**Hand-over after the visit: hollow-shaft brushless disc motor with bench kit**

The customer builds light robot arms and wants a flat motor for one joint, with the arm's cables running through its middle. They expect to take 300 a year. Their engineers also want to run it on a bench before it goes into an arm, so each motor comes with a stand, a driver and a speed knob.

What they need:

- At most 150 mm across and 35 mm thick without the stand, and 1.25 kg without the bench kit.
- A 40 mm cable bundle must pass through freely.
- 3.3 N m continuously, also when moving slowly, and 4.1 N m for 5 seconds.
- 2,200 rpm unloaded at the top of the supply range. The supply is 12 to 72 V DC, normally 60 V, and the motor is rated at 600 W.
- It must start from rest under load. There may be no lost motion in the drive, and the arm must turn by hand with the power off.
- The link weighs up to 5 kg and pushes along the shaft with 50 N.
- The cables in the middle are rated for 90 °C, so nothing in the motor may get hotter. Use is indoors, in clean air.

Their arm already exists. The fixed bracket is a flat plate with M4 screws every 30° on an 84 mm circle. The turning link comes through its opening on the same side, with six M4 screws on a 54 mm circle. Nothing may stand proud of the bracket face, leads included.

The driver gives 15 A and fits in 100 x 60 mm on the bench.

Price matters, but this is a middle-range product, not the cheapest.

We have the usual motor-maker's shop: presswork, machining, sheet cutting, winding and board assembly. Outside suppliers cover castings, mouldings, profiles, magnets, bearings, coatings and electronics.

**Design reasoning**

## What the joint asks for

Torque at low speed sets the size. The two bolt circles set the middle: the 54 mm circle turns with the link, the 84 mm circle stands still with the bracket, and a bearing must fit between them. At 4.1 N m the force at a 62 mm gap radius is 4.1 / 0.062 = 66 N, so heat and stiffness matter more than strength.

## Torque without a gear

| Layout | At the brief's limits | Result |
|---|---|---|
| Small motor and 5:1 gear | Motor needs only 0.66 N m, but 11,000 rpm | Tooth play is lost motion; harder to turn by hand |
| Direct, rotor inside | A core 17 mm deep puts the gap at 75 - 17 = 58 mm radius | 46 % more copper heat for the same torque |
| Direct, rotor outside | Ring and magnets take 5 mm: gap at 70 mm radius | Chosen |

The outer rotor also puts the stator inside, where the bracket's screws are. The motor takes 135.2 mm of the 150, which leaves room for a wider core.

## Forty poles on 36 teeth

The magnets are N45SH, 2 mm thick, over a 0.5 mm gap. They give 1.33 x 2 / (2 + 0.5 x 1.05) = 1.05 T. Half of one magnet's flux crosses the steel ring: 7.5 / 2 x 1.05 / 3.0 mm = 1.3 T, which mild steel carries.

With 24 poles the ring would need a 5 mm wall, about 0.1 kg more. The torque would also ripple in 72 steps a turn instead of 360.

A tooth pitch is 10 x 20 = 200 electrical degrees, so neighbouring teeth are almost opposite. Three neighbours form a group of one phase, with the middle one wound the other way. Four groups in series make a phase.

Each tooth takes one layer of 0.9 mm wire, about 140 turns a phase. Averaged over the pole pitch the field is 0.80 T, so two phases give 2 x 140 x 2 x 0.80 x 0.0098 x 0.062 = 0.27 N m/A. A fuller estimate is 0.28. Rated torque then takes 12 A and peak torque 15 A, with almost nothing in hand.

## Heat at low speed

The resistance between two leads is about 0.28 ohm cold. At 12 A the warm copper makes 12² x 0.28 x 1.2 = 48 W. Slots and 24 vents in the back plate let air through, which suits the clean indoor air of the brief, but a slow rotor moves little. Below 300 rpm I therefore allow 8 A continuously: about 20 W and 2.2 N m. The driver counts heat from the current and aims at 80 °C.

## One bearing between two bolt circles

M4 threads reach out to 58 mm on the inner circle and in to 80 mm on the outer. A 60 x 78 x 10 sealed bearing fits between, with 1.0 mm of metal beside the threads and 0.9 mm beside the 4.2 mm holes. It has C3 play for its warm aluminium seats.

A second bearing would fit within 35 mm, but adds about 0.1 kg and uses most of the mass allowance. The stated 50 N lies along the shaft, so I use one. The link can then rock, which stays open (see the weak spots).

The rotor hub ends 0.3 mm short of the back plate's floor, so the six rotor screws squeeze the inner ring. A retainer clamps the outer ring, with the same gap to the stator hub.

## Letting the magnets in

The magnets may pull the rotor cup on with some 250 N. The plate's 64 mm boss begins to enter the retainer's 64.5 mm bore 0.9 mm before the magnets reach a core of nominal height; past both chamfers, 0.1 mm of that is left. Its 0.25 mm of side play is half the air gap, so a cup that is let in level keeps its magnets off the teeth of such a core. One that uses its full 1 mm of spare height meets the magnets 0.1 mm before the boss enters. Any core more than 0.1 mm over nominal height is no longer fully guided by the boss and needs a guide mandrel through both 45 mm bores, a tool still to be made before release. Three jacking screws let the cup in and draw it off.

## Starting from rest, leads under a flat bracket

A motor at rest gives no voltage to sense, so three Hall switches sit in slot openings 30° apart. That is 240 electrical degrees, and it gives 20 x 6 = 120 positions a turn, or 3°.

Their board and the cable clip sit in pockets 3 mm below the mounting face. The three phase leads lie side by side in the clip, whose loop stays 1.4 mm under that face. All leads leave over the rim.

## A driver within 60 mm

Transistors standing beside the board would need 50 + 5 + 14 = 69 mm with their heat sink. Six TO-220 parts therefore lie under the board. A 4.55 mm transistor and a 1.8 mm pad share a 6 mm gap, so the pad is squeezed by 0.35 mm. Conduction costs 15² x 2 x 4.5 milliohm = 2 W cold; I allow 5 W with warming and switching.

A screw terminal takes the phases. Keyed plugs take sensors, knob and supply.

## Materials and processes

At 300 a year only the laminations, 8,400 of them, earn a die.

| Piece | Material | Process | What it asks of the shape |
|---|---|---|---|
| Stator hub, retainer, rotor hub, back plate | 6061-T6 | Turned, then milled or drilled | Fits that must agree are cut in one chucking |
| Magnet ring | S235 | Turned, painted | Plain ring; bore masked for glue |
| Lamination | M270-35A, 0.35 mm | Stamped | Bore and outline in one stroke |
| Root liner | PET film, 0.2 mm | Laser-cut, rolled | A flat comb |
| Coils | Enamelled copper | Wound on the teeth | One open layer |
| Hall and driver boards | FR4 | Etched, routed | |
| Base plate | 6061-T6, 4 mm | Laser-cut, countersunk | Flat underneath; bench bolts outside the rotor |
| Heat sink | 6063-T6 | Sawn from finned profile | Constant section |
| Thermal pad | Silicone | Laser-cut | Flat |

Bearing, magnets, sensors, sleeves, standoffs, screws, electronic parts and potentiometer are bought.

## Assembly and service

1. Bond the laminations and fix them on the stator hub, keyed.
2. Fit liner and tooth sleeves, wind, and prove the winding against the hub at 500 V.
3. Press the rotor hub into the bearing, insert both from below, and screw on the retainer.
4. Fit sensors, board, leads and clip.
5. Bond ring and magnets to the back plate, let the cup in until the dowel enters, and tighten six screws.
6. Add standoffs and base plate, then the driver.

For service, the six screws and the jacking screws free the cup. The retainer then gives access to the bearing.

## Check against the brief

| Target | Verdict |
|---|---|
| 150 x 35 mm | Met: 135.3 over the label, 30.7 thick |
| 1.25 kg | Met by estimate: 0.6 kg fixed and 0.47 kg turning, about 1.1 kg |
| 40 mm bundle | Met: 45 mm bore |
| 3.3 N m continuous | Missed below 300 rpm: 2.2 N m. Above that to be tested, with 2 to 3 % margin at best. For 3.3 N m at low speed the copper heat must fall (3.3 / 2.2)² = 2.25 times: a wider core with thicker wire has to be worked out before the motor's release, on fewer turns to keep the 33 rpm/V, and may cost more than the 1.25 - 1.1 = 0.15 kg in hand |
| 4.1 N m for 5 s | To be tested; it needs all of the 15 A |
| 2,200 rpm | To be tested: at about 33 rpm/V it needs 67 V and a little more for drag; at 60 V expect 1,980 at most |
| 12 to 72 V | Met at the top: the transistors and bus capacitors stand 100 V. Not shown at 12 V, where the converter for the 12 V gate supply has no headroom: the gate voltage there has to be worked out before the bench kit's release |
| 600 W | To be tested: (600 - 48) / 3.3 = 167 rad/s, so rated torque up to 1,600 rpm before iron and driver losses |
| Start under load | To be tested |
| No lost motion | Met in rotation: there is no gear, and the six rotor screws grip with about 11,000 N x 0.1 x 0.031 m = 34 N m, against 4.1 |
| Turning by hand | To be tested: magnet ripple and seal drag |
| 5 kg, 50 N | Met for the push along the shaft: 12.5 N on each retainer screw, and an 11.4 kN bearing. To be tested with the link's weight off the axis or across the shaft, which tilts the one bearing |
| 90 °C | To be tested; no sensor in the winding |
| Bracket and link | Met: both circles, nothing proud; the highest screw head lies 0.4 mm under the face |
| Driver 15 A, 100 x 60 mm | Size met at 85 x 50; 15 A missed, since the bulk capacitor is overloaded at nearly all speeds, most at half speed; heat to be tested |
| Bench stand | Met when bolted down: 4.1 / 0.042 = 98 N, or 24.4 N on each standoff, bends its M4 stud with 24.4 x 18 / 2 = 220 N mm. Over 3.0 mm³ that is 73 MPa, under a third of the 250 MPa or so at which brass yields. The standoffs must be tightened to 1 N m like their screws, so that their shoulders and not the notched threads take reversals. Loose on the bench, the flat plate would hold only about 12 N x 0.3 x 0.06 m = 0.2 N m. The metal base plate therefore has four holes for M6 bench bolts, and must be bolted down for free starts too |
| Middle price | Not costed; to be worked out for 300 a year before release |

The model doesn't yet have the changes named above and below: it still has the narrower core with 0.9 mm wire and the overloaded bulk capacitor.

Weak spots:

- One bearing lets the link rock by an estimated quarter of a degree. A link that must not rock needs its own bearing. The customer must still say whether theirs has one, and how far its weight lies off the axis; if it has none, the second bearing has to be designed in.
- The driver's bulk capacitor carries more ripple than its rating, most at half speed and full torque, so the driver is for bench tests only. The capacitor can burst there too: before the bench kit's release the bus needs capacitors rated together for 15 x √(0.5 x 0.5) = 7.5 A of ripple, and the board may grow to 100 x 60 mm for them.
- The motor has no brake. A load that overhauls it needs a clamp on the machine's supply. One whose weight turns the shaft also falls when the power goes, so the arm must balance it with a spring or counterweight.

design.py (build123d, millimetres) builds the pieces and their assembly, and ends with product, the parts list, where each made piece names the folder of its shop programs. Its other words: bodies: what moves as one, the first standing still; joins: how the copies of a body hold; joints: a tree, each at 0 in the pose drawn; holds_by: the pair that keeps a setting, or hand, or load; flexible: thin and springy; cables: drawn only; order: each copy with the way it comes from, and how far; show: about six seconds of the product at work; stands: false if it is held, hung or bolted down; mounted: what a wall, door or bench holds; beside: lies by the product; in_place: wound, tied or threaded where it sits; yearly: how many are made in a year; spec: the ratings, loads, sizes and flows of such a product; drives: what moves each axis; tools: tool points with their payload. Part 1 of 2:

FILE: design.py
"""Hollow-shaft brushless disc motor, 36 slots and 40 poles, with its base plate, 15 A driver and speed knob."""
import math

from build123d import *


# Motor. Heights count from the rotor's back face, angles anticlockwise from +x.
MOTOR_D, MOTOR_H, BORE = 135.2, 30.7, 45
EDGE, LEAD_IN = 0.3, 0.5  # chamfers
M3_CORE, M4_CORE, M3_CLEAR, M4_CLEAR = 2.5, 3.3, 3.2, 4.2
MOUTH = 0.3  # a thread's mouth is countersunk so much wider
CLAMP_GAP = 0.3  # lets the screws squeeze a bearing ring, even one that is 0.15 narrow

# Bearing 6812-2RS, the only one, with C3 play: the aluminium hub takes it up as it warms. A load that must not rock needs a bearing of its own.
BEARING_ID, BEARING_OD, BEARING_B = 60, 78, 10
BALL_D, BALLS, BALL_CIRCLE = 4.5, 28, 69
SEAL_ID, SEAL_OD, SEAL_T = 64.4, 73.8, 0.9
BEARING_TOP = MOTOR_H - 3
BEARING_Z = BEARING_TOP - BEARING_B

# Stator core
SLOTS, CORE_D, SHEET, SHEETS = 36, 124, 0.35, 28
STACK, CORE_TOP = SHEET * SHEETS, 21.5
CORE_Z = CORE_TOP - STACK
STACK_SPARE = 1  # varnish and the sheet's tolerance may make the stack so much higher; it grows downward
CORE_BORE, SLOT_FLOOR_D, TOOTH_W = 90, 96, 4.4
SHOE_W, NECK_R, SHOE_R, PUNCH_R = 7.4, 60.1, 61, 0.2
SLOT_STEP = 360 / SLOTS
FIRST_TOOTH = SLOT_STEP / 2
KEY_D, KEY_R, KEY_ANGLE, KEY_PLAY = 4, 45.3, 90, 0.2
HALL_ANGLES, HALL_SEAT_W, HALL_R = (0, -30, -60), 4.3, 61.1
HALL_BODY, HALL_LEG, HALL_PITCH, HALL_Z = (1.5, 4.1, 3), 0.4, 1.27, 17.5  # TO-92S

# Winding
LINER_T, LINER_R, LINER_FINGER_W, LINER_ABOVE, LINER_BELOW, LINER_NICK, LINER_GAP = 0.2, SLOT_FLOOR_D / 2 + 0.02, 3.8, 6, 2.5, 0.8, 0.2
SLEEVE_T, SLEEVE_FROM, SLEEVE_SIDE_TO, SLEEVE_TO = 0.4, 48.25, 60.2, 61.4
WIRE_D, TURNS, TURN_PITCH, WIRE_BEND = 0.9, 12, 0.95, 1.3
FIRST_TURN_R = SLEEVE_FROM + WIRE_D / 2
TAIL_L, TAIL_RISE, RETURN_R = 2, 2.6, 49.8
LOW_WIRE_Z = CORE_TOP + TAIL_RISE  # the wires between the coil groups lie round the liner at two heights
HIGH_WIRE_Z = LOW_WIRE_Z + 1.1
GROUP_TEETH = 3
GROUPS, GROUP_STEP = SLOTS // GROUP_TEETH, GROUP_TEETH * SLOT_STEP

# Stator hub and bearing retainer
STATOR_D, LIP_D, STATOR_Z = 96, 72, CORE_Z - STACK_SPARE
CORE_SEAT_D = CORE_BORE - 0.12  # bond line
OUTER_SEAT_D = BEARING_OD + 0.01  # H7
MOUNT_PCD, MOUNT_HOLES, MOUNT_FIRST, MOUNT_THREAD, MOUNT_DRILL = 84, 12, 15, 8, 10.5
RETAINER_SCREWS, RETAINER_FIRST, RETAINER_THREAD = 4, 60, 11
POCKET_ANGLES, POCKET_R, POCKET_W, POCKET_DEPTH, POCKET_THREAD, POCKET_DRILL = (0, -60, -90), 45, 9.5, 3, 4.6, 5.4
POCKET_Z = MOTOR_H - POCKET_DEPTH
RETAINER_D, RETAINER_T, RETAINER_NOSE_D = 94.6, 3.5, BEARING_OD - 0.06
RETAINER_Z = STATOR_Z - CLAMP_GAP - RETAINER_T
SINK_D = 9.1  # for ISO 10642 M4

# Rotor hub, back plate and magnet ring
HUB_D, HUB_TOP, JOINT_Z = 64, MOTOR_H - 1, 15
HUB_Z = JOINT_Z + CLAMP_GAP
GUIDE_D = HUB_D + 0.5  # the retainer's bore takes the plate's boss before the magnets reach the teeth, with half the air gap's play
INNER_SEAT_D, PILOT_D = BEARING_ID + 0.01, BEARING_ID - 0.06  # k6, and a slip fit in the plate
HUB_PCD, HUB_HOLES = 54, 6
HUB_THREAD_FIRST = 180 / HUB_HOLES
HEAD_BORE_D, HEAD_BORE_DEPTH = 7.4, 5.5
DOWEL_D, DOWEL_L, DOWEL_ANGLE, DOWEL_DEPTH, DOWEL_CORE, DOWEL_DRILL = 3, 8, 15, 5.5, 2.8, 6.2  # it enters the hub after the pilot
DOWEL_TIGHT, DOWEL_SLIP = DOWEL_D - 0.02, DOWEL_D + 0.03
WEB_Z, WEB_TOP, PLATE_EDGE_Z, WEB_D = 2, 6, 5, 128
JACKS, JACK_PCD, JACK_FIRST = 3, 82, 15  # M4 threads for jacking screws, which bear on the retainer
VENTS, VENT_D, VENT_PCD = 24, 8, 106  # too small for a finger
RING_ID, RING_Z, RING_H = 129.2, 7, 15
RIM_ID, RIM_D = 125.2, RING_ID - 0.1  # bond line: the warm aluminium would overstrain a pressed ring
POLES, MAGNET_W, MAGNET_T, MAGNET_L, MAGNET_CORNER, AIR_GAP = 40, 7.5, 2, 10, 0.7, 0.5
MAGNET_Z = CORE_Z + (STACK - MAGNET_L) / 2
MAGNET_SEAT_W, MAGNET_SEAT_DEPTH = MAGNET_W + 0.1, 1
RIM_TOP = MAGNET_Z + MAGNET_SEAT_DEPTH
LABEL_W, LABEL_H, LABEL_T, LABEL_ANGLE = 19, 10, 0.1, 256

# Stand
STANDOFF_AF, STANDOFF_L, STANDOFF_STUD, STANDOFF_THREAD, STANDOFFS, STANDOFF_FIRST = 6, 18, 6, 7, 4, 45
STAND_W, STAND_CORNER, STAND_ID, STAND_T, STAND_HOLE = 140, 10, 70, 4, 4.5
BENCH_HOLE, BENCH_PITCH = 6.6, 120  # M6 bolts hold the plate to the bench; their heads lie outside the rotor
STAND_Z = MOTOR_H + STANDOFF_L

# Hall board, clip and lead sleeve
HALL_BOARD_T, HALL_BOARD_R, HALL_EAR_R, HALL_CORNER, HALL_INSIDE_CORNER = 1.2, (48.6, 64), 4, 1.5, 1
HALL_LEG_HOLE, HALL_WIRE_HOLE, HALL_ROW_FROM, HALL_ROW_PITCH, HALL_ROW_OFFSET, HALL_PAD_OFFSET = 0.7, 1, 51, 2, 5.6, 8.4
WAFER_HEAD_D, WAFER_HEAD_H, WAFER_L = 7, 1, 5
PHASE_D, SIGNAL_D, SIGNAL_CORE_D, SUPPLY_D, SLEEVED_WIRE_D = 2.3, 1.3, 0.7, 3.4, 1.5
SIGNAL_PITCH, HALL_BEND, HALL_BEND_AT, HALL_LEAD_Z = 1.45, 9, 64.8, 25.4
LOOM_WALL, LOOM_R, LOOM_FROM, LOOM_TO, LOOM_STRAIGHT = 0.3, 53, 218, 260, 15.5
FLAT_W, FLAT_H = 3 * PHASE_D + 2 * LOOM_WALL, PHASE_D + 2 * LOOM_WALL
CLIP_W, CLIP_T, CLIP_TAB_W, CLIP_SQUEEZE = 9, 0.8, 8, 0.2
CLIP_Z = POCKET_Z + CLIP_T - (FLAT_H - CLIP_SQUEEZE) / 2  # its loop stays 1.7 over the end turns, 0.8 from their tails and 1.4 under the mounting face
# The lead sleeve goes from round to flat: angle, height, width, thickness, and the places (outward, upward) of the yellow, green and blue lead in it
LOOM = [(LOOM_FROM, 26.9, 6.3, 6.3, [(1.2, 0.9), (0, -1.4), (-1.2, 0.9)]),
        (226, 26.9, 6.3, 6.3, [(1.2, 0.9), (0, -1.4), (-1.2, 0.9)]),
        (234, 26.9, 6.1, 6.1, [(1.3, 0.5), (-0.2, -1.4), (-1, 0.9)]),
        (243, 27, 5.8, 5.6, [(1.2, -0.6), (-1.2, -0.7), (0, 1.3)]),
        (252, 27.1, 7, 4.2, [(2, -0.5), (-2, -0.5), (0, 0.6)]),
        (LOOM_TO, CLIP_Z, FLAT_W, FLAT_H, [(PHASE_D, 0), (-PHASE_D, 0), (0, 0)])]
SPLICE_L, SPLICE_WALL = 10, 0.25
SPLICES = [(54.3, 211.5, 27.6), (LOOM_R, 225, 25.5), (51.5, 194, 25.4)]  # yellow, green, blue: radius, angle, height
STAR_D, STAR_R, STAR_FROM, STAR_TO = 2.4, 52.6, 156, 170

# Driver. Places on the board count from its middle.
DRIVER_AT, DRIVER_TURN = (107.3, -11), -2.5
BOARD_W, BOARD_L, BOARD_T = 50, 85, 1.6
SINK_H, SINK_BASE, FINS, FIN_T, FIN_ROOT = 14, 4, 9, 1.6, 2
FIN_PITCH = (BOARD_W - FIN_T) / (FINS - 1)
SPACER_D, SPACER_H = 6, 6
BOARD_Z = SINK_H + SPACER_H
BOARD_TOP = BOARD_Z + BOARD_T
BUS_Y = -6.4
CORNER_SCREWS = [(x, y) for x in (-21, 21) for y in (-38.2, 38.2)]
MIDDLE_SCREWS = [(x, BUS_Y) for x in (-FIN_PITCH, FIN_PITCH)]
SINK_THREAD, SINK_DRILL, WASHER_D, WASHER_T = 6, 7, 7, 0.5
BRIDGE_X, LOW_Y, HIGH_Y = (-12.4, 0, 12.4), -1.3, -13.5
FET_W, FET_BODY, FET_L, FET_T, FET_TAB_T, FET_REACH, FET_PITCH, FET_HOLE = 10, 9, 15.6, 4.55, 1.3, 3, 2.54, 1.3  # TO-220
PAD_W, PAD_L, PAD_T, PAD_CORNER = 38, 18, 1.8, 1  # the transistors squeeze it by a fifth
# Lying capacitors: diameter, length, lead pitch, height of the axis, the leads' reach and diameter
BULK_CAP, BULK_CAP_AT = (16, 27, 7.5, 8, 2, 0.8), (-14, -23)
FEED_CAP, FEED_CAP_AT = (10, 20, 5, 7.6, 2, 0.6), (-18.2, 23.2)
BULK_CAP_HOLE, FEED_CAP_HOLE = 1.05, 0.8
CAN_D, CAN_H, CAN_SEAT, CAN_SEAT_H, CAN_AT = 6.3, 7.7, 6.6, 1.8, (-0.3, 38)
CHOKE_W, CHOKE_H, CHOKE_CORE_D, CHOKE_AT = 7.3, 4.5, 5.4, (-11.5, 37.6)
TERMINAL_AT, TERMINAL_PITCH, TERMINAL_FRONT, TERMINAL_BACK, TERMINAL_H, TERMINAL_HOLE = (7, -36.8), 5, 4, 3.6, 10, 1.3
CAGE_W, CAGE_L, CAGE_Z, CAGE_H, TERMINAL_WIRE_Z = 4, 4.8, 1.2, 5.2, 3.5
SUPPLY_PADS, SUPPLY_HOLE = [(-7, -36), (-12.3, -36)], 2.2  # plus, minus
# JST sockets: ways, pitch, length, width, height, pin
HALL_SOCKET, HALL_SOCKET_AT = (5, 2, 11.9, 4.5, 6, 0.5), (21, -27.8)  # PH
SPARE_SOCKET, SPARE_SOCKET_AT = (7, 2, 15.9, 4.5, 6, 0.5), (21, 26)  # PH
KNOB_SOCKET, KNOB_SOCKET_AT = (3, 2.5, 9.9, 5.8, 7, 0.64), (12.2, 37.6)  # XH
SOCKET_WALL, SOCKET_FLOOR, SOCKET_HOLE, PLUG_PROUD, CONTACT_GRIP = 0.6, 1.2, 1, 2, 0.04
XT60, XT60_PITCH, XT60_AT = (15.6, 16, 8.2), 7.2, (104, -108)

# Speed knob: a 16 mm potentiometer with an M7 x 0.75 bush and a 6 mm shaft of 18 teeth; its locating tab is broken off
POT_AT, POT_HEADING = (144.7, -62.6), -50
POT_D, POT_DEPTH, POT_BUSH_D, POT_BUSH_L, POT_SHAFT_D, POT_SHAFT_L, POT_NUT_AF = 16.5, 8.5, 7, 7, 6, 15, 10
POT_LUG_PITCH, POT_LUG_REACH, POT_LUG_Z, POT_LUG, POT_SPLINES, POT_SPLINE_L = 5, 17.5, -3.5, (2.2, 0.5), 18, 7
LUG_SLEEVE, LUG_SLEEVE_L, LUG_SLEEVE_ON = (3, 2.1), 10, 3.8
POT_WIPER_D, POT_WIPER_T, POT_WIPER_Z = 12, 1.5, 4.5
KNOB_D, KNOB_SKIRT_D, KNOB_SKIRT_H, KNOB_H, KNOB_FLUTES, KNOB_Z = 13.4, 16.4, 3.5, 14, 30, 4.8

UP = (Align.CENTER, Align.CENTER, Align.MIN)
DOWN = (Align.CENTER, Align.CENTER, Align.MAX)
OUTWARD = (Align.MIN, Align.CENTER)


def turned(x, y, angle):
    """The point x, y turned about the axis."""
    c, s = math.cos(math.radians(angle)), math.sin(math.radians(angle))
    return x * c - y * s, x * s + y * c


def on_circle(d, count, first=0):
    return [turned(d / 2, 0, first + k * 360 / count) for k in range(count)]


def in_row(count, pitch):
    return [(k - (count - 1) / 2) * pitch for k in range(count)]


def half_section(corners):
    """The sketch to revolve about z, from corners (diameter, z) or (diameter, z, chamfer)."""
    with BuildSketch(Plane.XZ) as section:
        Polygon(*[(d / 2, z) for d, z, *_ in corners], align=None)
        for d, z, size in (corner for corner in corners if len(corner) == 3):
            chamfer(section.vertices().sort_by_distance((d / 2, z, 0))[0], size)
    return section.sketch


# Stator

def make_stator_hub():
    top, shoulder, lip = MOTOR_H - STATOR_Z, CORE_TOP - STATOR_Z, BEARING_TOP - STATOR_Z
    with BuildPart() as hub:
        revolve(half_section([(OUTER_SEAT_D, 0, LEAD_IN), (CORE_SEAT_D, 0, LEAD_IN), (CORE_SEAT_D, shoulder), (STATOR_D, shoulder, EDGE), (STATOR_D, top, EDGE),
                              (LIP_D, top, EDGE), (LIP_D, lip), (OUTER_SEAT_D, lip)]), Axis.Z)
        with BuildSketch(Plane.XY.offset(top)):  # pockets that keep board and clip under the mounting face
            for angle in POCKET_ANGLES:
                with PolarLocations(POCKET_R + POCKET_W / 2, 1, angle):
                    SlotCenterToCenter(POCKET_W, POCKET_W)
        extrude(amount=-POCKET_DEPTH, mode=Mode.SUBTRACT)
        with Locations(*[(*turned(POCKET_R, 0, angle), top - POCKET_DEPTH) for angle in POCKET_ANGLES]):
            CounterSinkHole(3 / 2, (3 + MOUTH) / 2, POCKET_THREAD, 90)
            Hole(M3_CORE / 2, POCKET_DRILL)
        with Locations((0, 0, top)):
            with PolarLocations(MOUNT_PCD / 2, MOUNT_HOLES, MOUNT_FIRST):  # M4, for the machine's bracket
                CounterSinkHole(4 / 2, (4 + MOUTH) / 2, MOUNT_THREAD, 90)
                Hole(M4_CORE / 2, MOUNT_DRILL)
            with PolarLocations(MOUNT_PCD / 2, RETAINER_SCREWS, RETAINER_FIRST):  # M4, for the retainer
                CounterSinkHole(4 / 2, (4 + MOUTH) / 2, top, 90)
        with PolarLocations(MOUNT_PCD / 2, RETAINER_SCREWS, RETAINER_FIRST):
            Hole(M4_CLEAR / 2, top - RETAINER_THREAD)
        with PolarLocations(KEY_R, 1, KEY_ANGLE):  # keyway
            Cylinder(KEY_D / 2, shoulder, align=UP, mode=Mode.SUBTRACT)
    return hub.part


def make_bearing_retainer():
    top = BEARING_Z - RETAINER_Z
    with BuildPart() as retainer:
        revolve(half_section([(GUIDE_D, 0, LEAD_IN), (RETAINER_D, 0, EDGE), (RETAINER_D, RETAINER_T, EDGE), (RETAINER_NOSE_D, RETAINER_T),
                              (RETAINER_NOSE_D, top, LEAD_IN), (LIP_D, top, EDGE), (LIP_D, RETAINER_T), (GUIDE_D, RETAINER_T, EDGE)]), Axis.Z)
        with Locations(*[Pos(x, y) * Rot(180, 0, 0) for x, y in on_circle(MOUNT_PCD, RETAINER_SCREWS, RETAINER_FIRST)]):
            CounterSinkHole(M4_CLEAR / 2, SINK_D / 2, RETAINER_T, 90)
    return retainer.part


def slot_corners():
    """The slot that lies along +x, anticlockwise from its mouth."""
    root = math.sqrt(SLOT_FLOOR_D**2 - TOOTH_W**2) / 2
    flank = [(CORE_D / 2 + 1, -SHOE_W / 2), (SHOE_R, -SHOE_W / 2), (NECK_R, -TOOTH_W / 2), (root, -TOOTH_W / 2)]
    side = [turned(x, y, FIRST_TOOTH) for x, y in flank]
    return side + [(x, -y) for x, y in reversed(side)]


def make_lamination():
    with BuildSketch() as slot:
        Polygon(*slot_corners(), align=None)
        fillet(slot.vertices().group_by(Axis.X)[0], PUNCH_R)
    with BuildPart() as lamination:
        with BuildSketch():
            Circle(CORE_D / 2)
            Circle(CORE_BORE / 2, mode=Mode.SUBTRACT)
            with PolarLocations(KEY_R, 1, KEY_ANGLE):
                Circle((KEY_D - KEY_PLAY) / 2)
            with PolarLocations(0, SLOTS):
                add(slot.sketch, mode=Mode.SUBTRACT)
            for angle in HALL_ANGLES:
                with PolarLocations(HALL_R, 1, angle):
                    Rectangle(2 * HALL_BODY[0], HALL_SEAT_W, mode=Mode.SUBTRACT)
        extrude(amount=SHEET)
    return lamination.part


def make_root_liner():
    """Polyester film between the winding and the frame: a band round the hub, with a finger down the floor of each slot. Its ends meet in the slot along +x."""
    with BuildPart() as liner:
        with BuildSketch(Plane.XY.offset(STACK)) as band:
            Circle(LINER_R + LINER_T)
            Circle(LINER_R, mode=Mode.SUBTRACT)
            Rectangle(CORE_D, LINER_GAP, align=OUTWARD, mode=Mode.SUBTRACT)
        extrude(amount=LINER_ABOVE)
        with BuildSketch(Plane.XY.offset(STACK)):
            with PolarLocations(LINER_R, SLOTS):
                Rectangle(LINER_FINGER_W, LINER_FINGER_W)
            add(band.sketch_local, mode=Mode.INTERSECT)
        extrude(amount=-STACK - LINER_BELOW)
        with Locations((0, 0, STACK + LINER_ABOVE)), PolarLocations(LINER_R, SLOTS, FIRST_TOOTH):  # nicks keep the free edge from puckering
            Box(1, LINER_NICK * math.sqrt(2), LINER_NICK * math.sqrt(2), rotation=(45, 0, 0), mode=Mode.SUBTRACT)
    return liner.part


def make_tooth_sleeve():
    """Heat-shrink tube as it lies on the tooth along +x."""
    both_sides = lambda side: side + [(x, -y) for x, y in reversed(side)]
    flare_from = NECK_R - SLEEVE_T / 2
    slope = (SHOE_W - TOOTH_W) / 2 / (SHOE_R - NECK_R)
    with BuildPart() as sleeve:
        with BuildSketch(Plane.YZ.offset(SLEEVE_FROM)):
            with Locations((0, STACK / 2)):
                RectangleRounded(TOOTH_W + 2 * SLEEVE_T, STACK + 2 * SLEEVE_T, SLEEVE_T)
        extrude(amount=SHOE_R - SLEEVE_FROM)
        with BuildSketch(Plane.XY.offset(-SLEEVE_T)):
            Polygon(*both_sides([(flare_from, -TOOTH_W / 2 - SLEEVE_T), (SHOE_R - SLEEVE_T, -SHOE_W / 2), (SLEEVE_TO, -SHOE_W / 2)]), align=None)
        extrude(amount=STACK + 2 * SLEEVE_T)
        with BuildSketch():
            Polygon(*both_sides([(SLEEVE_FROM - 1, -TOOTH_W / 2), (NECK_R, -TOOTH_W / 2), (SLEEVE_SIDE_TO, -TOOTH_W / 2 - slope * (SLEEVE_SIDE_TO - NECK_R)),
                                 (SLEEVE_SIDE_TO, -SHOE_W), (CORE_D / 2, -SHOE_W)]), align=None)
        extrude(amount=STACK, mode=Mode.SUBTRACT)
    return sleeve.part


def coil_corners(place):
    """Square corners of the wire round the tooth along +x. A group is wound outward on its first tooth (0), back and the other way round on the second, and outward on the third."""
    side, low, high, tail = TOOTH_W / 2 + SLEEVE_T + WIRE_D / 2, -WIRE_BEND, STACK + WIRE_BEND, STACK + TAIL_RISE
    steps = [TURN_PITCH * k / 4 for k in range(4 * TURNS - 2)]
    root, tip, beside = FIRST_TURN_R, FIRST_TURN_R + steps[-1], side + TURN_PITCH
    outward = [(root + step, *[(-side, low), (side, low), (side, high), (-side, high)][k % 4]) for k, step in enumerate(steps)]
    inward = [(tip - step, *[(-side, high), (side, high), (side, low), (-side, low)][k % 4]) for k, step in enumerate(steps)]
    corners = ([(root, -side - TAIL_L, tail), (root, -side, tail), *outward],
               [(tip, -side - TAIL_L, low), (tip, -side, low), *inward[:-1], (root, side / 2, high)],
               [(root, -side - TAIL_L, high), (root, -side, high), *outward[:-1], (tip, beside, low), (tip, beside, STACK / 2),
                (RETURN_R, beside, STACK / 2), (RETURN_R, beside, tail), (RETURN_R, beside + TAIL_L, tail)])
    return [Vector(corner) for corner in corners[place]]


def coil_legs(place):
    """Way and length of each leg, and the step along the tooth that the wire takes in the bend before it."""
    corners = coil_corners(place)
    legs = [b - a for a, b in zip(corners, corners[1:])]
    ways = [Vector(*(round(c) for c in leg.normalized())) for leg in legs]
    return [(way, leg.dot(way), leg - way * leg.dot(way)) for leg, way in zip(legs, ways)]


def coil(place):
    """A phase is one unbroken wire that a flyer winds straight on its twelve teeth."""
    corners, legs = coil_corners(place), coil_legs(place)
    with BuildPart() as winding:
        with BuildLine() as wire:
            start = corners[0]
            for corner, (come, *_), (go, _, step) in zip(corners[1:], legs, legs[1:]):
                end = corner - come * WIRE_BEND
                Line(start, end)
                start = corner + step + go * WIRE_BEND
                ThreePointArc(end, corner + step / 2 + (go - come) * WIRE_BEND * (1 - math.sqrt(0.5)), start)
            Line(start, corners[-1])
        with BuildSketch(Plane(corners[0], z_dir=legs[0][0])):
            Circle(WIRE_D / 2)
        sweep(path=wire.wire())
    return winding.part


def make_first_coil():
    return coil(0)


def make_reverse_coil():
    return coil(1)


def make_last_coil():
    return coil(2)


def make_hall_sensor():
    with BuildPart() as sensor:
        Box(*HALL_BODY, align=UP)
        chamfer(sensor.edges().filter_by(Axis.Z).group_by(Axis.X)[-1], EDGE)
        with GridLocations(0, HALL_PITCH, 1, 3):
            Box(HALL_LEG, HALL_LEG, POCKET_Z + HALL_BOARD_T + 0.8 - HALL_Z, align=UP)
    return sensor.part


def hall_row(end, offset=HALL_ROW_OFFSET):
    """The five lead holes, or the pads beside them, at the board's first (0) or last (-1) sensor, from the inside out."""
    return [turned(HALL_ROW_FROM + k * HALL_ROW_PITCH, offset if end else -offset, HALL_ANGLES[end]) for k in range(5)]


def hall_board_outline():
    inner, outer = HALL_BOARD_R
    with BuildSketch() as outline:
        Circle(outer)
        Circle(inner, mode=Mode.SUBTRACT)
        Polygon((0, 0), (0, HALL_EAR_R), (MOTOR_D, HALL_EAR_R), turned(MOTOR_D, -HALL_EAR_R, HALL_ANGLES[-1]), turned(0, -HALL_EAR_R, HALL_ANGLES[-1]), align=None, mode=Mode.INTERSECT)
        for angle in (HALL_ANGLES[0], HALL_ANGLES[-1]):
            with PolarLocations(POCKET_R + HALL_EAR_R, 1, angle):
                SlotCenterToCenter(2 * HALL_EAR_R, 2 * HALL_EAR_R)
        on_rim = lambda radius: [v for v in outline.vertices() if abs(math.hypot(v.X, v.Y) - radius) < 0.01]
        fillet(on_rim(outer), HALL_CORNER)
        fillet([v for v in on_rim(inner) if HALL_ANGLES[-1] < math.degrees(math.atan2(v.Y, v.X)) < HALL_ANGLES[0]], HALL_INSIDE_CORNER)
    return outline.sketch


def make_hall_board():
    with BuildPart() as board:
        extrude(hall_board_outline(), HALL_BOARD_T, dir=(0, 0, 1))
        with Locations(*[turned(POCKET_R, 0, HALL_ANGLES[end]) for end in (0, -1)]):
            Hole(M3_CLEAR / 2)
        with Locations(*[turned(HALL_R, y, angle) for angle in HALL_ANGLES for y in in_row(3, HALL_PITCH)]):
            Hole(HALL_LEG_HOLE / 2)
        with Locations(*hall_row(0), *hall_row(-1)):
            Hole(HALL_WIRE_HOLE / 2)
    return board.part


def loom_section(angle, z, width, thickness, wall):
    with BuildSketch(Plane((*turned(LOOM_R, 0, angle), z), x_dir=turned(1, 0, angle), z_dir=turned(0, 1, angle))) as section:
        RectangleRounded(width - 2 * wall, thickness - 2 * wall, 0.47 * thickness - wall)
    return section.sketch


def make_lead_sleeve():
    """Heat-shrink tube over the three phase leads, which lie side by side under the clip; the origin is the motor's."""
    with BuildPart() as sleeve:
        for wall, mode in ((0, Mode.ADD), (LOOM_WALL, Mode.SUBTRACT)):
            sections = [loom_section(*row[:4], wall) for row in LOOM]
            loft(sections, mode=mode)
            extrude(sections[-1], LOOM_STRAIGHT, mode=mode)
    return sleeve.part


def make_splice_sleeve():
    """Heat-shrink tube over the soldered joint of a winding's end (-y) and its lead (+y)."""
    bore = [(SLEEVED_WIRE_D / 2, -SPLICE_L / 2), (SLEEVED_WIRE_D / 2, -0.35 * SPLICE_L), (PHASE_D / 2, -0.15 * SPLICE_L), (PHASE_D / 2, SPLICE_L / 2)]
    with BuildPart() as sleeve:
        with BuildSketch():
            Polygon(*[(x + SPLICE_WALL, y) for x, y in bore], *reversed(bore), align=None)
        revolve(axis=Axis.Y)
    return sleeve.part


def make_cable_clip():
    """Flat nylon P-clip, closed, its straight leg on top; it squeezes sleeve and leads. The origin is under its screw."""
    reach, gap = LOOM_R - POCKET_R * math.cos(math.radians(POCKET_ANGLES[-1] - LOOM_TO)), FLAT_H - CLIP_SQUEEZE
    with BuildPart() as clip:
        with BuildSketch():
            Circle(CLIP_TAB_W / 2)
            Rectangle(reach, CLIP_TAB_W, align=OUTWARD)
        extrude(amount=2 * CLIP_T)
        for wall, mode in ((CLIP_T, Mode.ADD), (0, Mode.SUBTRACT)):
            with BuildSketch(Plane.XZ):
                with Locations((reach, CLIP_Z - POCKET_Z)):
                    SlotOverall(FLAT_W + 2 * wall, gap + 2 * wall)
            extrude(amount=CLIP_W / 2, both=True, mode=mode)
        Hole(M3_CLEAR / 2)
    return clip.part


def make_star_point():
    """The three wire ends, twisted and soldered in a heat-shrink cap."""
    with BuildPart() as star:
        with BuildSketch(Plane.XZ):
            with Locations((STAR_R, 0)):
                Circle(STAR_D / 2)
        revolve(axis=Axis.Z, revolution_arc=STAR_TO - STAR_FROM)
    return star.part


# Rotor

def make_rotor_hub():
    top, flange, seat = HUB_TOP - HUB_Z, BEARING_TOP - HUB_Z, BEARING_Z - HUB_Z
    with BuildPart() as hub:
        revolve(half_section([(BORE, 0, EDGE), (PILOT_D, 0, EDGE), (PILOT_D, seat), (INNER_SEAT_D, seat + EDGE), (INNER_SEAT_D, flange), (HUB_D, flange),
                              (HUB_D, top, EDGE), (BORE, top, EDGE)]), Axis.Z)
        with PolarLocations(HUB_PCD / 2, HUB_HOLES):
            Hole(M4_CLEAR / 2)
        with Locations((0, 0, top)):
            with PolarLocations(HUB_PCD / 2, HUB_HOLES, HUB_THREAD_FIRST):  # M4: the load from above, the plate's screws from below
                CounterSinkHole(4 / 2, (4 + MOUTH) / 2, top, 90)
        with Locations(Pos(*turned(HUB_PCD / 2, 0, DOWEL_ANGLE)) * Rot(180, 0, 0)):
            CounterSinkHole(DOWEL_SLIP / 2, DOWEL_D / 2 + EDGE, DOWEL_DEPTH, 90)
            Hole(DOWEL_CORE / 2, DOWEL_DRILL)
    return hub.part


def make_back_plate():
    with BuildPart() as plate:
        revolve(half_section([(BORE, 0, EDGE), (HUB_D, 0, EDGE), (HUB_D, WEB_Z), (WEB_D, WEB_Z), (MOTOR_D, PLATE_EDGE_Z), (MOTOR_D, RING_Z, EDGE), (RIM_D, RING_Z),
                              (RIM_D, RIM_TOP, LEAD_IN), (RIM_ID, RIM_TOP), (RIM_ID, WEB_TOP), (HUB_D, WEB_TOP), (HUB_D, BEARING_Z, EDGE), (BEARING_ID, BEARING_Z, EDGE),
                              (BEARING_ID, JOINT_Z), (BORE, JOINT_Z, EDGE)]), Axis.Z)
        with BuildSketch(Plane.XY.offset(MAGNET_Z)):  # seats that space the magnets
            with PolarLocations((RIM_ID + RIM_D) / 4, POLES):
                Rectangle(2 * MAGNET_T, MAGNET_SEAT_W)
        extrude(amount=MAGNET_SEAT_DEPTH, mode=Mode.SUBTRACT)
        with PolarLocations(VENT_PCD / 2, VENTS):
            Hole(VENT_D / 2)
        with Locations(*[Pos(x, y, WEB_Z) * Rot(180, 0, 0) for x, y in on_circle(JACK_PCD, JACKS, JACK_FIRST)]):  # M4, to let the cup in and draw it off
            CounterSinkHole(4 / 2, (4 + MOUTH) / 2, WEB_TOP - WEB_Z, 90)
        with Locations(*[Pos(x, y) * Rot(180, 0, 0) for x, y in on_circle(HUB_PCD, HUB_HOLES)]):  # M4, for a load on the back face
            CounterSinkHole(4 / 2, (4 + MOUTH) / 2, JOINT_Z, 90)
        with Locations(*[Pos(x, y) * Rot(180, 0, 0) for x, y in on_circle(HUB_PCD, HUB_HOLES, HUB_THREAD_FIRST)]):
            CounterBoreHole(M4_CLEAR / 2, HEAD_BORE_D / 2, HEAD_BORE_DEPTH, JOINT_Z)
        with Locations((*turned(HUB_PCD / 2, 0, DOWEL_ANGLE), JOINT_Z)):
            CounterSinkHole(DOWEL_TIGHT / 2, DOWEL_D / 2 + EDGE, DOWEL_DEPTH, 90)
            Hole(DOWEL_CORE / 2, DOWEL_DRILL)
    return plate.part


def make_magnet_ring():
    with BuildPart() as ring:
        revolve(half_section([(RING_ID, 0, LEAD_IN), (MOTOR_D, 0, EDGE), (MOTOR_D, RING_H, EDGE), (RING_ID, RING_H, EDGE)]), Axis.Z)
    return ring.part


def make_magnet():
    """Glued in with north and south in turn. Its back is ground to the ring's bore, less the glue; the origin is on the motor's axis."""
    with BuildPart() as magnet:
        with BuildSketch() as section:
            with Locations((CORE_D / 2 + AIR_GAP, 0)):
                Rectangle(2 * MAGNET_T, MAGNET_W, align=OUTWARD)
            Circle(RING_ID / 2 - 0.03, mode=Mode.INTERSECT)
            fillet([v for v in section.vertices() if abs(v.Y) > 1], MAGNET_CORNER)
        extrude(amount=MAGNET_L)
    return magnet.part


def make_label():
    with BuildPart() as label:
        with BuildSketch(Plane.YZ):
            Ellipse(LABEL_W / 2, LABEL_H / 2)
        extrude(amount=MOTOR_D)
        Cylinder(MOTOR_D / 2 + LABEL_T, RING_H, rotation=(0, 0, 180), mode=Mode.INTERSECT)
        Cylinder(MOTOR_D / 2, RING_H, rotation=(0, 0, 180), mode=Mode.SUBTRACT)
    return label.part


# Bearing

def bearing_ring(seat_d, land_d, seal_d):
    """A ring from its seat to the land beside the balls, with a step for the seal on each side."""
    step = SEAL_T + 0.2
    with BuildPart() as ring:
        revolve(half_section([(seat_d, 0, LEAD_IN), (seal_d, 0), (seal_d, step), (land_d, step), (land_d, BEARING_B - step), (seal_d, BEARING_B - step),
                              (seal_d, BEARING_B), (seat_d, BEARING_B, LEAD_IN)]), Axis.Z)
        with Locations((0, 0, BEARING_B / 2)):
            Torus(BALL_CIRCLE / 2, BALL_D / 2 + 0.03, mode=Mode.SUBTRACT)
    return ring.part


def make_bearing_outer_ring():
    return bearing_ring(BEARING_OD, BALL_CIRCLE + 0.6 * BALL_D, SEAL_OD)


def make_bearing_inner_ring():
    return bearing_ring(BEARING_ID, BALL_CIRCLE - 0.6 * BALL_D, SEAL_ID - 0.1)


def make_bearing_balls():
    with BuildPart() as balls:
        with BuildSketch(Plane.XZ):  # cage
            with Locations((BALL_CIRCLE / 2, 0)):
                Rectangle(0.35 * BALL_D, 0.3 * BALL_D)
        revolve(axis=Axis.Z)
        with PolarLocations(BALL_CIRCLE / 2, BALLS, 180 / BALLS):
            Sphere(BALL_D / 2)
    return balls.part


def make_bearing_seal():
    with BuildPart() as seal:
        revolve(half_section([(SEAL_ID, 0.1), (SEAL_OD - 2, 0.1), (SEAL_OD - 2, 0), (SEAL_OD, 0), (SEAL_OD, SEAL_T), (SEAL_ID, SEAL_T, EDGE)]), Axis.Z)
    return seal.part


# Stand

def make_standoff():
    with BuildPart() as standoff:
        with BuildSketch():
            RegularPolygon(STANDOFF_AF / 2, 6, major_radius=False)
        extrude(amount=STANDOFF_L)
        Cylinder(4 / 2, STANDOFF_STUD, align=DOWN)
        chamfer(standoff.edges().group_by(Axis.Z)[0], EDGE)
        with Locations((0, 0, STANDOFF_L)):
            Hole(4 / 2, STANDOFF_THREAD)
    return standoff.part


def make_base_plate():
    with BuildPart() as plate:
        with BuildSketch():
            RectangleRounded(STAND_W, STAND_W, STAND_CORNER)
            Circle(STAND_ID / 2, mode=Mode.SUBTRACT)
            with GridLocations(BENCH_PITCH, BENCH_PITCH, 2, 2):
                Circle(BENCH_HOLE / 2, mode=Mode.SUBTRACT)
        extrude(amount=STAND_T)
        with Locations(*[(x, y, STAND_T) for x, y in on_circle(MOUNT_PCD, STANDOFFS, STANDOFF_FIRST)]):  # sunk, so that the plate lies flat
            CounterSinkHole(STAND_HOLE / 2, SINK_D / 2, STAND_T, 90)
    return plate.part


# Driver

def make_heat_sink():
    with BuildPart() as sink:
        with BuildSketch(Plane.XZ) as section:
            Rectangle(BOARD_W, SINK_H, align=(Align.CENTER, Align.MIN))
            with GridLocations(FIN_PITCH, 0, FINS - 1, 1):
                RectangleRounded(FIN_PITCH - FIN_T, 2 * (SINK_H - SINK_BASE), FIN_ROOT, mode=Mode.SUBTRACT)
            fillet(section.vertices().group_by(Axis.Y)[0] + section.vertices().group_by(Axis.Y)[-1], 0.4)
        extrude(amount=BOARD_L / 2, both=True)
        with Locations(*[(x, y, SINK_H) for x, y in CORNER_SCREWS + MIDDLE_SCREWS]):
            CounterSinkHole(3 / 2, (3 + MOUTH) / 2, SINK_THREAD, 90)
            Hole(M3_CORE / 2, SINK_DRILL)
    return sink.part


def make_thermal_pad():
    with BuildPart() as pad:
        with BuildSketch():
            RectangleRounded(PAD_W, PAD_L, PAD_CORNER)
        extrude(amount=PAD_T)
    return pad.part


def pins(at, count, pitch, angle=0):
    """A row of pins on the driver board, from pin 1."""
    return [(at[0] + x, at[1] + y) for x, y in (turned(along, 0, angle) for along in in_row(count, pitch))]


def make_driver_board():
    holes = [(M3_CLEAR, CORNER_SCREWS + MIDDLE_SCREWS),
             (FET_HOLE, [pin for x in BRIDGE_X for y in (LOW_Y, HIGH_Y) for pin in pins((x, y), 3, FET_PITCH)]),
             (BULK_CAP_HOLE, pins(BULK_CAP_AT, 2, BULK_CAP[2], 90)),
             (FEED_CAP_HOLE, pins(FEED_CAP_AT, 2, FEED_CAP[2])),
             (TERMINAL_HOLE, pins(TERMINAL_AT, 3, TERMINAL_PITCH)),
             (SUPPLY_HOLE, SUPPLY_PADS),
             (SOCKET_HOLE, pins(HALL_SOCKET_AT, *HALL_SOCKET[:2], 90) + pins(SPARE_SOCKET_AT, *SPARE_SOCKET[:2], 90) + pins(KNOB_SOCKET_AT, *KNOB_SOCKET[:2]))]
    with BuildPart() as board:
        Box(BOARD_W, BOARD_L, BOARD_T, align=UP)
        for d, places in holes:
            with Locations(*places):
                Hole(d / 2)
    return board.part


def make_transistor():
    """TO-220 lying tab down under the board, its legs bent up; the origin is where the middle leg enters the board."""
    lying, leg_w, leg_t, leg_z = (Align.CENTER, Align.MIN, Align.MIN), 0.8, 0.5, 2.4 - FET_T
    with BuildPart() as fet:
        with Locations((0, FET_REACH, -FET_T)):
            Box(FET_W, FET_BODY, FET_T, align=lying)
            Box(FET_W, FET_L, FET_TAB_T, align=lying)
        with Locations((0, FET_REACH + FET_L - 2.8)):
            Hole(3.7 / 2)
        with Locations(*[(x, -leg_t / 2, leg_z) for x in in_row(3, FET_PITCH)]):
            Box(leg_w, FET_REACH + leg_t, leg_t, align=lying)
            Box(leg_w, leg_t, BOARD_T + 1 - leg_z, align=lying)
    return fet.part


def lying_capacitor(d, length, pitch, height, reach, lead_d):
    """Along +x over the board's face. Its leads are bent down at x = 0, soldered from above and cut flush, since a transistor may lie under them."""
    with BuildPart() as capacitor:
        with Locations(Pos(reach, 0, height) * Rot(0, 90, 0)):
            Cylinder(d / 2, length, align=UP)
        fillet(capacitor.edges().filter_by(GeomType.CIRCLE), d / 16)
        with Locations(Pos(reach + d / 5, 0, height) * Rot(0, 90, 0)):
            Torus(d / 2 + 0.5, 1, mode=Mode.SUBTRACT)  # the bead that holds the bung
        with Locations((reach + length, 0, height)):  # vent cross
            Box(0.4, 0.7 * d, 0.4, mode=Mode.SUBTRACT)
            Box(0.4, 0.4, 0.7 * d, mode=Mode.SUBTRACT)
        for y in in_row(2, pitch):
            with BuildLine() as lead:
                FilletPolyline((0, y, -BOARD_T), (0, y, height), (reach + 1, y, height), radius=1.5)
            with BuildSketch(Plane((0, y, -BOARD_T))):
                Circle(lead_d / 2)
            sweep(path=lead.wire())
    return capacitor.part


def make_bulk_capacitor():
    return lying_capacitor(*BULK_CAP)


def make_feed_capacitor():
    return lying_capacitor(*FEED_CAP)


def make_can_capacitor():
    with BuildPart() as capacitor:
        Cylinder(CAN_D / 2, CAN_H, align=UP)
        fillet(capacitor.edges().sort_by(Axis.Z)[-1], 0.4)
        with BuildSketch() as seat:
            Rectangle(CAN_SEAT, CAN_SEAT)
            chamfer(seat.vertices().group_by(Axis.X)[0], 1)  # marks plus
        extrude(amount=CAN_SEAT_H)
    return capacitor.part


def make_choke():
    with BuildPart() as choke:
        with BuildSketch():
            RectangleRounded(CHOKE_W, CHOKE_W, 1)
        extrude(amount=CHOKE_H)
        with BuildSketch(Plane.XY.offset(CHOKE_H)):  # the gap between drum and shield
            Circle(CHOKE_CORE_D / 2 + EDGE)
            Circle(CHOKE_CORE_D / 2, mode=Mode.SUBTRACT)
        extrude(amount=-0.5, mode=Mode.SUBTRACT)
    return choke.part


def make_terminal_housing():
    shoulder = CAGE_Z + CAGE_H
    with BuildPart() as housing:
        with BuildSketch(Plane.YZ):
            Polygon((-TERMINAL_FRONT, 0), (TERMINAL_BACK, 0), (TERMINAL_BACK, shoulder), (TERMINAL_BACK - 0.8, TERMINAL_H), (1.4 - TERMINAL_FRONT, TERMINAL_H), (-TERMINAL_FRONT, shoulder), align=None)
        extrude(amount=3 * TERMINAL_PITCH / 2, both=True)
        with GridLocations(TERMINAL_PITCH, 0, 3, 1):
            with Locations((0, CAGE_L / 2, CAGE_Z)):
                Box(CAGE_W, 2 * CAGE_L, CAGE_H, align=(Align.CENTER, Align.MAX, Align.MIN), mode=Mode.SUBTRACT)
            with Locations((0, 0, TERMINAL_H)):
                Hole(1.9, TERMINAL_H - shoulder)
            Hole(0.55, CAGE_Z)
    return housing.part


def make_terminal_clamps():
    """Three cages with their pins and slotted screws."""
    with BuildPart() as clamps:
        with GridLocations(TERMINAL_PITCH, 0, 3, 1):
            with Locations((0, 0, CAGE_Z)):
                Box(CAGE_W, CAGE_L, CAGE_H, align=UP)
                Cylinder(0.5, CAGE_Z + BOARD_T + 2, align=DOWN)
            with Locations((0, -1, TERMINAL_WIRE_Z)):
                Box(3, CAGE_L, 3, mode=Mode.SUBTRACT)
            with Locations((0, 0, CAGE_Z + CAGE_H)):
                Cylinder(1.8, TERMINAL_H - CAGE_Z - CAGE_H - 0.3, align=UP)
            with Locations((0, 0, TERMINAL_H)):
                Box(4, 0.6, 2.2, rotation=(0, 0, -55), mode=Mode.SUBTRACT)
    return clamps.part


def socket(ways, pitch, length, width, height, pin):
    with BuildPart() as header:
        Box(length, width, height, align=UP)
        with Locations((0, 0, SOCKET_FLOOR)):
            Box(length - 2 * SOCKET_WALL, width - 2 * SOCKET_WALL, height, align=UP, mode=Mode.SUBTRACT)
        with Locations((0, -width / 2, SOCKET_FLOOR)):  # the window that keys the plug
            Box((ways - 1) * pitch - 1, width / 2, height, align=UP, mode=Mode.SUBTRACT)
        with Locations(*[(x, 0, height - 1) for x in in_row(ways, pitch)]):
            Box(pin, pin, height + BOARD_T + 0.8, align=DOWN)
    return header.part


def plug(ways, pitch, length, width, height, pin):
    """Drawn where it sits in its socket."""
    with BuildPart() as housing:
        with Locations((0, 0, SOCKET_FLOOR)):
            Box(length - 2 * SOCKET_WALL, width - 2 * SOCKET_WALL, height - SOCKET_FLOOR, align=UP)
        with Locations((0, SOCKET_WALL - width / 2, SOCKET_FLOOR)):  # key
            Box((ways - 1) * pitch - 1.2, 2 * SOCKET_WALL, height - SOCKET_FLOOR, align=UP)
        with Locations((0, 0, height)):
            Box(length, width, PLUG_PROUD, align=UP)
        with GridLocations(pitch, 0, ways, 1):
            Box(pin - CONTACT_GRIP, pin - CONTACT_GRIP, height - 0.5, align=UP, mode=Mode.SUBTRACT)
            with Locations((0, 0, height + PLUG_PROUD)):
                Box(1.6, 2, 2, mode=Mode.SUBTRACT)
    return housing.part


def make_hall_socket():
    return socket(*HALL_SOCKET)


def make_spare_socket():
    return socket(*SPARE_SOCKET)


def make_knob_socket():
    return socket(*KNOB_SOCKET)


def make_hall_plug():
    return plug(*HALL_SOCKET)


def make_knob_plug():
    return plug(*KNOB_SOCKET)


def make_supply_plug():  # XT60
    width, length, height = XT60
    with BuildPart() as housing:
        with BuildSketch(Plane.XZ) as section:
            Rectangle(width, height, align=(Align.CENTER, Align.MIN))
            chamfer(section.vertices().group_by(Axis.X)[0], 2.6)
        extrude(amount=length)
        with BuildSketch(Plane.XZ.offset(length)) as mouth:
            with Locations((0, height / 2)):
                Rectangle(width - 1.6, height - 1.6)
            chamfer(mouth.vertices().group_by(Axis.X)[0], 2.1)
        extrude(amount=-length / 2, mode=Mode.SUBTRACT)
        with Locations(*[(x, -length / 2, height / 2) for x in in_row(2, XT60_PITCH)]):
            Cylinder(3.5 / 2, length - 1, rotation=(90, 0, 0))
    return housing.part


# Speed knob; the shaft lies along +z and the lugs point to -y

def make_potentiometer_body():
    with BuildPart() as body:
        Cylinder(POT_D / 2, POT_DEPTH, align=DOWN)
        fillet(body.edges().sort_by(Axis.Z)[0], 0.8)
        with Locations((0, 0, POT_LUG_Z + 0.9)):  # the track's board
            Box(3 * POT_LUG_PITCH - 1, POT_LUG_REACH - 4, 1.4, align=(Align.CENTER, Align.MAX, Align.CENTER))
        with Locations(*[(x, -POT_LUG_REACH / 2, POT_LUG_Z) for x in in_row(3, POT_LUG_PITCH)]):
            Box(POT_LUG[0], POT_LUG_REACH, POT_LUG[1])
        Cylinder(POT_BUSH_D / 2, POT_BUSH_L, align=UP)
        with Locations((0, 0, POT_BUSH_L)):
            Hole(POT_SHAFT_D / 2 + 0.03, POT_BUSH_L + POT_WIPER_Z)
        with Locations((0, 0, 0.03 - POT_WIPER_Z)):
            Cylinder(POT_WIPER_D / 2 + 0.1, POT_WIPER_T + 0.06, align=DOWN, mode=Mode.SUBTRACT)
    return body.part


def make_potentiometer_shaft():
    with BuildPart() as shaft:
        with Locations((0, 0, POT_SHAFT_L)):
            Cylinder(POT_SHAFT_D / 2, POT_SHAFT_L + POT_WIPER_Z, align=DOWN)
        with Locations((0, 0, -POT_WIPER_Z)):  # the wiper's disc keeps the shaft in
            Cylinder(POT_WIPER_D / 2, POT_WIPER_T, align=DOWN)
        chamfer(shaft.edges().sort_by(Axis.Z)[-1], LEAD_IN)
        with Locations((0, 0, POT_SHAFT_L)):
            Box(1, POT_SHAFT_D, POT_SPLINE_L, align=DOWN, mode=Mode.SUBTRACT)  # the split lets the knob spring on
            with PolarLocations(POT_SHAFT_D / 2, POT_SPLINES, 180 / POT_SPLINES):
                Box(0.5, 0.4, POT_SPLINE_L, align=DOWN, mode=Mode.SUBTRACT)
    return shaft.part


def make_potentiometer_nut():
    with BuildPart() as nut:
        Cylinder(POT_NUT_AF / 2 + 1, 0.5, align=UP)  # captive washer
        with BuildSketch():
            RegularPolygon(POT_NUT_AF / 2, 6, major_radius=False)
        extrude(amount=2.5)
        Hole(POT_BUSH_D / 2)
    return nut.part


def make_lug_sleeve():
    """Heat-shrink tube over a lug's solder joint; the origin is the lug's end."""
    with BuildPart() as sleeve:
        with BuildSketch(Plane.XZ.offset(-LUG_SLEEVE_ON)):
            SlotOverall(*LUG_SLEEVE)
            Circle(SIGNAL_D / 2, mode=Mode.SUBTRACT)
        extrude(amount=LUG_SLEEVE_L)
        Box(POT_LUG[0], LUG_SLEEVE_ON, POT_LUG[1], align=(Align.CENTER, Align.MIN, Align.CENTER), mode=Mode.SUBTRACT)
    return sleeve.part


def make_knob():
    with BuildPart() as knob:
        with BuildSketch():
            Circle(KNOB_D / 2)
            with PolarLocations(KNOB_D / 2 + 0.1, KNOB_FLUTES):
                Circle(0.4, mode=Mode.SUBTRACT)
        extrude(amount=KNOB_H)
        revolve(half_section([(0, 0), (KNOB_SKIRT_D, 0, EDGE), (KNOB_SKIRT_D, KNOB_SKIRT_H, 1), (0, KNOB_SKIRT_H)]), Axis.Z)
        Hole(POT_NUT_AF / 2, POT_BUSH_L - KNOB_Z + LEAD_IN)
        Hole(POT_SHAFT_D / 2 - 0.02, POT_SHAFT_L - KNOB_Z)
    return knob.part


# Standard parts; a screw's origin is under its head, or on top of a countersunk one, and its shank points to -z

def socket_screw(d, length, head, key):
    """head: its half section, as corners (diameter, z) from the shank to the top."""
    top = head[-1][1]
    with BuildPart() as screw:
        revolve(half_section([(0, -length), (d, -length, 0.1 * d), *head, (0, top)]), Axis.Z)
        with BuildSketch(Plane.XY.offset(top)):
            RegularPolygon(key / 2, 6, major_radius=False)
        extrude(amount=-0.4 * d, mode=Mode.SUBTRACT)
    return screw.part


def button_screw(d, length, key):  # ISO 7380
    with BuildPart() as screw:
        with BuildSketch(Plane.XZ):
            with BuildLine():
                Polyline((0.42 * d, 0.55 * d), (0, 0.55 * d), (0, -length), (0.4 * d, -length), (d / 2, 0.1 * d - length), (d / 2, 0), (0.95 * d, 0), (0.95 * d, 0.08 * d))
                RadiusArc((0.95 * d, 0.08 * d), (0.42 * d, 0.55 * d), -d)
            make_face()
        revolve(axis=Axis.Z)
        with BuildSketch(Plane.XY.offset(0.55 * d)):
            RegularPolygon(key / 2, 6, major_radius=False)
        extrude(amount=-0.35 * d, mode=Mode.SUBTRACT)
    return screw.part


def make_stand_screw():  # ISO 10642 M4 x 10
    return socket_screw(4, 10, [(4, -2.48), (8.96, 0)], 2.5)


def make_driver_screw():
    return button_screw(3, 12, 2)


def make_rotor_screw():  # ISO 4762 M4 x 16
    return socket_screw(4, 16, [(4, 0), (7, 0), (7, 4, EDGE)], 3)


def make_retainer_screw():  # ISO 10642 M4 x 22
    return socket_screw(4, 22, [(4, -2.48), (8.96, 0)], 2.5)


def make_wafer_screw():
    with BuildPart() as screw:
        revolve(half_section([(0, -WAFER_L), (3, -WAFER_L, EDGE), (3, 0), (WAFER_HEAD_D, 0), (WAFER_HEAD_D, WAFER_HEAD_H, EDGE), (0, WAFER_HEAD_H)]), Axis.Z)
        with Locations((0, 0, WAFER_HEAD_H)):  # cross recess
            Box(2.8, 0.7, 1.8, mode=Mode.SUBTRACT)
            Box(0.7, 2.8, 1.8, mode=Mode.SUBTRACT)
    return screw.part


def make_dowel():  # ISO 2338
    with BuildPart() as dowel:
        Cylinder(DOWEL_D / 2, DOWEL_L, align=UP)
        chamfer(dowel.edges().filter_by(GeomType.CIRCLE), EDGE)
    return dowel.part


def make_spacer():
    with BuildPart() as spacer:
        Cylinder(SPACER_D / 2, SPACER_H, align=UP)
        Hole(M3_CLEAR / 2)
    return spacer.part


def make_washer():
    with BuildPart() as washer:
        Cylinder(WASHER_D / 2, WASHER_T, align=UP)
        Hole(M3_CLEAR / 2)
    return washer.part


# Places

FLIP = Rot(180, 0, 0)
DRIVER = Pos(*DRIVER_AT) * Rot(0, 0, DRIVER_TURN)
POT = Location(Plane((*POT_AT, POT_D / 2), x_dir=(0, 0, 1), z_dir=turned(1, 0, POT_HEADING)))
PAD_Y = (LOW_Y + FET_REACH + FET_L / 2, HIGH_Y - FET_REACH - FET_L / 2)


def about(angle, z, radius=0):
    return Rot(0, 0, angle) * Pos(radius, 0, z)


def on_driver(at, z=BOARD_TOP, angle=0):
    return DRIVER * Pos(*at, z) * Rot(0, 0, angle)

def teeth(phase):
    """The teeth of the yellow (0), green (1) or blue (2) phase."""
    return [k for k in range(SLOTS) if k // GROUP_TEETH % 3 == phase]


def tooth_angle(group, place):
    return FIRST_TOOTH + group * GROUP_STEP + place * SLOT_STEP


if __name__ == "__main__":
    lamination, sleeve, magnet, sensor, seal = make_lamination(), make_tooth_sleeve(), make_magnet(), make_hall_sensor(), make_bearing_seal()
    first_coil, reverse_coil, last_coil, splice_sleeve, lug_sleeve = make_first_coil(), make_reverse_coil(), make_last_coil(), make_splice_sleeve(), make_lug_sleeve()
    standoff, stand_screw, rotor_screw, retainer_screw, wafer_screw = make_standoff(), make_stand_screw(), make_rotor_screw(), make_retainer_screw(), make_wafer_screw()
    transistor, pad, spacer, washer, driver_screw = make_transistor(), make_thermal_pad(), make_spacer(), make_washer(), make_driver_screw()
    assembly = Compound(children=[
        Pos(0, 0, STATOR_Z) * make_stator_hub(),  # Stator hub-1
        *[Pos(0, 0, CORE_Z + k * SHEET) * lamination for k in range(SHEETS)],  # Lamination
        Pos(0, 0, CORE_Z) * make_root_liner(),  # Root liner-1
        *[about(FIRST_TOOTH + k * SLOT_STEP, CORE_Z) * sleeve for k in teeth(0)],  # Yellow tooth sleeve
        *[about(FIRST_TOOTH + k * SLOT_STEP, CORE_Z) * sleeve for k in teeth(1)],  # Green tooth sleeve
        *[about(FIRST_TOOTH + k * SLOT_STEP, CORE_Z) * sleeve for k in teeth(2)],  # Blue tooth sleeve
        *[about(tooth_angle(k, 0), CORE_Z) * first_coil for k in range(GROUPS)],  # First coil
        *[about(tooth_angle(k, 1), CORE_Z) * reverse_coil for k in range(GROUPS)],  # Reverse coil
        *[about(tooth_angle(k, 2), CORE_Z) * last_coil for k in range(GROUPS)],  # Last coil
        about(STAR_FROM, CORE_TOP + WIRE_BEND + (WIRE_D + STAR_D) / 2) * make_star_point(),  # Star point-1
        Pos(0, 0, BEARING_Z) * make_bearing_outer_ring(),  # Bearing outer ring-1
        Pos(0, 0, BEARING_Z) * make_bearing_inner_ring(),  # Bearing inner ring-1
        Pos(0, 0, BEARING_Z + BEARING_B / 2) * make_bearing_balls(),  # Bearing balls-1
        *[Pos(0, 0, BEARING_Z + BEARING_B / 2) * side * Pos(0, 0, BEARING_B / 2 - SEAL_T - 0.2) * seal for side in (Pos(), FLIP)],  # Bearing seal
        Pos(0, 0, RETAINER_Z) * make_bearing_retainer(),  # Bearing retainer-1
        *[Pos(x, y, RETAINER_Z + (SINK_D - 8.96) / 2) * FLIP * retainer_screw for x, y in on_circle(MOUNT_PCD, RETAINER_SCREWS, RETAINER_FIRST)],  # Retainer screw
        *[about(angle, HALL_Z, HALL_R) * sensor for angle in HALL_ANGLES],  # Hall sensor
        Pos(0, 0, POCKET_Z) * make_hall_board(),  # Hall board-1
        *[about(angle, z, radius) * splice_sleeve for radius, angle, z in SPLICES],  # Splice sleeve
        Pos(0, 0, 0) * make_lead_sleeve(),  # Lead sleeve-1
        Pos(*turned(POCKET_R, 0, POCKET_ANGLES[-1]), POCKET_Z) * Rot(0, 0, LOOM_TO) * make_cable_clip(),  # Cable clip-1
        *[about(angle, POCKET_Z + grip, POCKET_R) * wafer_screw for angle, grip in zip(POCKET_ANGLES, (HALL_BOARD_T, HALL_BOARD_T, 2 * CLIP_T))],  # Wafer screw
        Pos(0, 0, HUB_Z) * make_rotor_hub(),  # Rotor hub-1
        Pos(0, 0, 0) * make_back_plate(),  # Back plate-1
        about(DOWEL_ANGLE, JOINT_Z - DOWEL_DEPTH, HUB_PCD / 2) * make_dowel(),  # Dowel-1
        *[Pos(x, y, HEAD_BORE_DEPTH) * FLIP * rotor_screw for x, y in on_circle(HUB_PCD, HUB_HOLES, HUB_THREAD_FIRST)],  # Rotor screw
        Pos(0, 0, RING_Z) * make_magnet_ring(),  # Magnet ring-1
        *[about(k * 360 / POLES, MAGNET_Z) * magnet for k in range(POLES)],  # Magnet
        about(LABEL_ANGLE, RING_Z + RING_H / 2) * make_label(),  # Label-1
        *[Pos(x, y, MOTOR_H) * standoff for x, y in on_circle(MOUNT_PCD, STANDOFFS, STANDOFF_FIRST)],  # Standoff
        Pos(0, 0, STAND_Z) * make_base_plate(),  # Base plate-1
        *[Pos(x, y, STAND_Z + STAND_T - (SINK_D - 8.96) / 2) * stand_screw for x, y in on_circle(MOUNT_PCD, STANDOFFS, STANDOFF_FIRST)],  # Stand screw
        DRIVER * make_heat_sink(),  # Heat sink-1
        *[on_driver((0, y), SINK_H) * pad for y in PAD_Y],  # Thermal pad
        *[on_driver(at, SINK_H) * spacer for at in CORNER_SCREWS + MIDDLE_SCREWS],  # Spacer
        on_driver((0, 0), BOARD_Z) * make_driver_board(),  # Driver board-1
        *[on_driver((x, y), BOARD_Z, angle) * transistor for y, angle in ((LOW_Y, 0), (HIGH_Y, 180)) for x in BRIDGE_X],  # Transistor
        on_driver(BULK_CAP_AT) * make_bulk_capacitor(),  # Bulk capacitor-1
        on_driver(FEED_CAP_AT, angle=-90) * make_feed_capacitor(),  # Feed capacitor-1
        on_driver(CAN_AT) * make_can_capacitor(),  # Can capacitor-1
        on_driver(CHOKE_AT) * make_choke(),  # Choke-1
        on_driver(TERMINAL_AT) * make_terminal_housing(),  # Terminal housing-1
        on_driver(TERMINAL_AT) * make_terminal_clamps(),  # Terminal clamps-1
        on_driver(HALL_SOCKET_AT, angle=90) * make_hall_socket(),  # Hall socket-1
        on_driver(HALL_SOCKET_AT, angle=90) * make_hall_plug(),  # Hall plug-1
        on_driver(SPARE_SOCKET_AT, angle=90) * make_spare_socket(),  # Spare socket-1
        on_driver(KNOB_SOCKET_AT, angle=180) * make_knob_socket(),  # Knob socket-1
        on_driver(KNOB_SOCKET_AT, angle=180) * make_knob_plug(),  # Knob plug-1
        *[on_driver(at, BOARD_TOP) * washer for at in MIDDLE_SCREWS],  # Washer
        *[on_driver(at, BOARD_TOP + WASHER_T * (at in MIDDLE_SCREWS)) * driver_screw for at in CORNER_SCREWS + MIDDLE_SCREWS],  # Driver screw
        Pos(*XT60_AT) * make_supply_plug(),  # Supply plug-1
        POT * make_potentiometer_body(),  # Potentiometer body-1
        POT * make_potentiometer_shaft(),  # Potentiometer shaft-1
        POT * make_potentiometer_nut(),  # Potentiometer nut-1
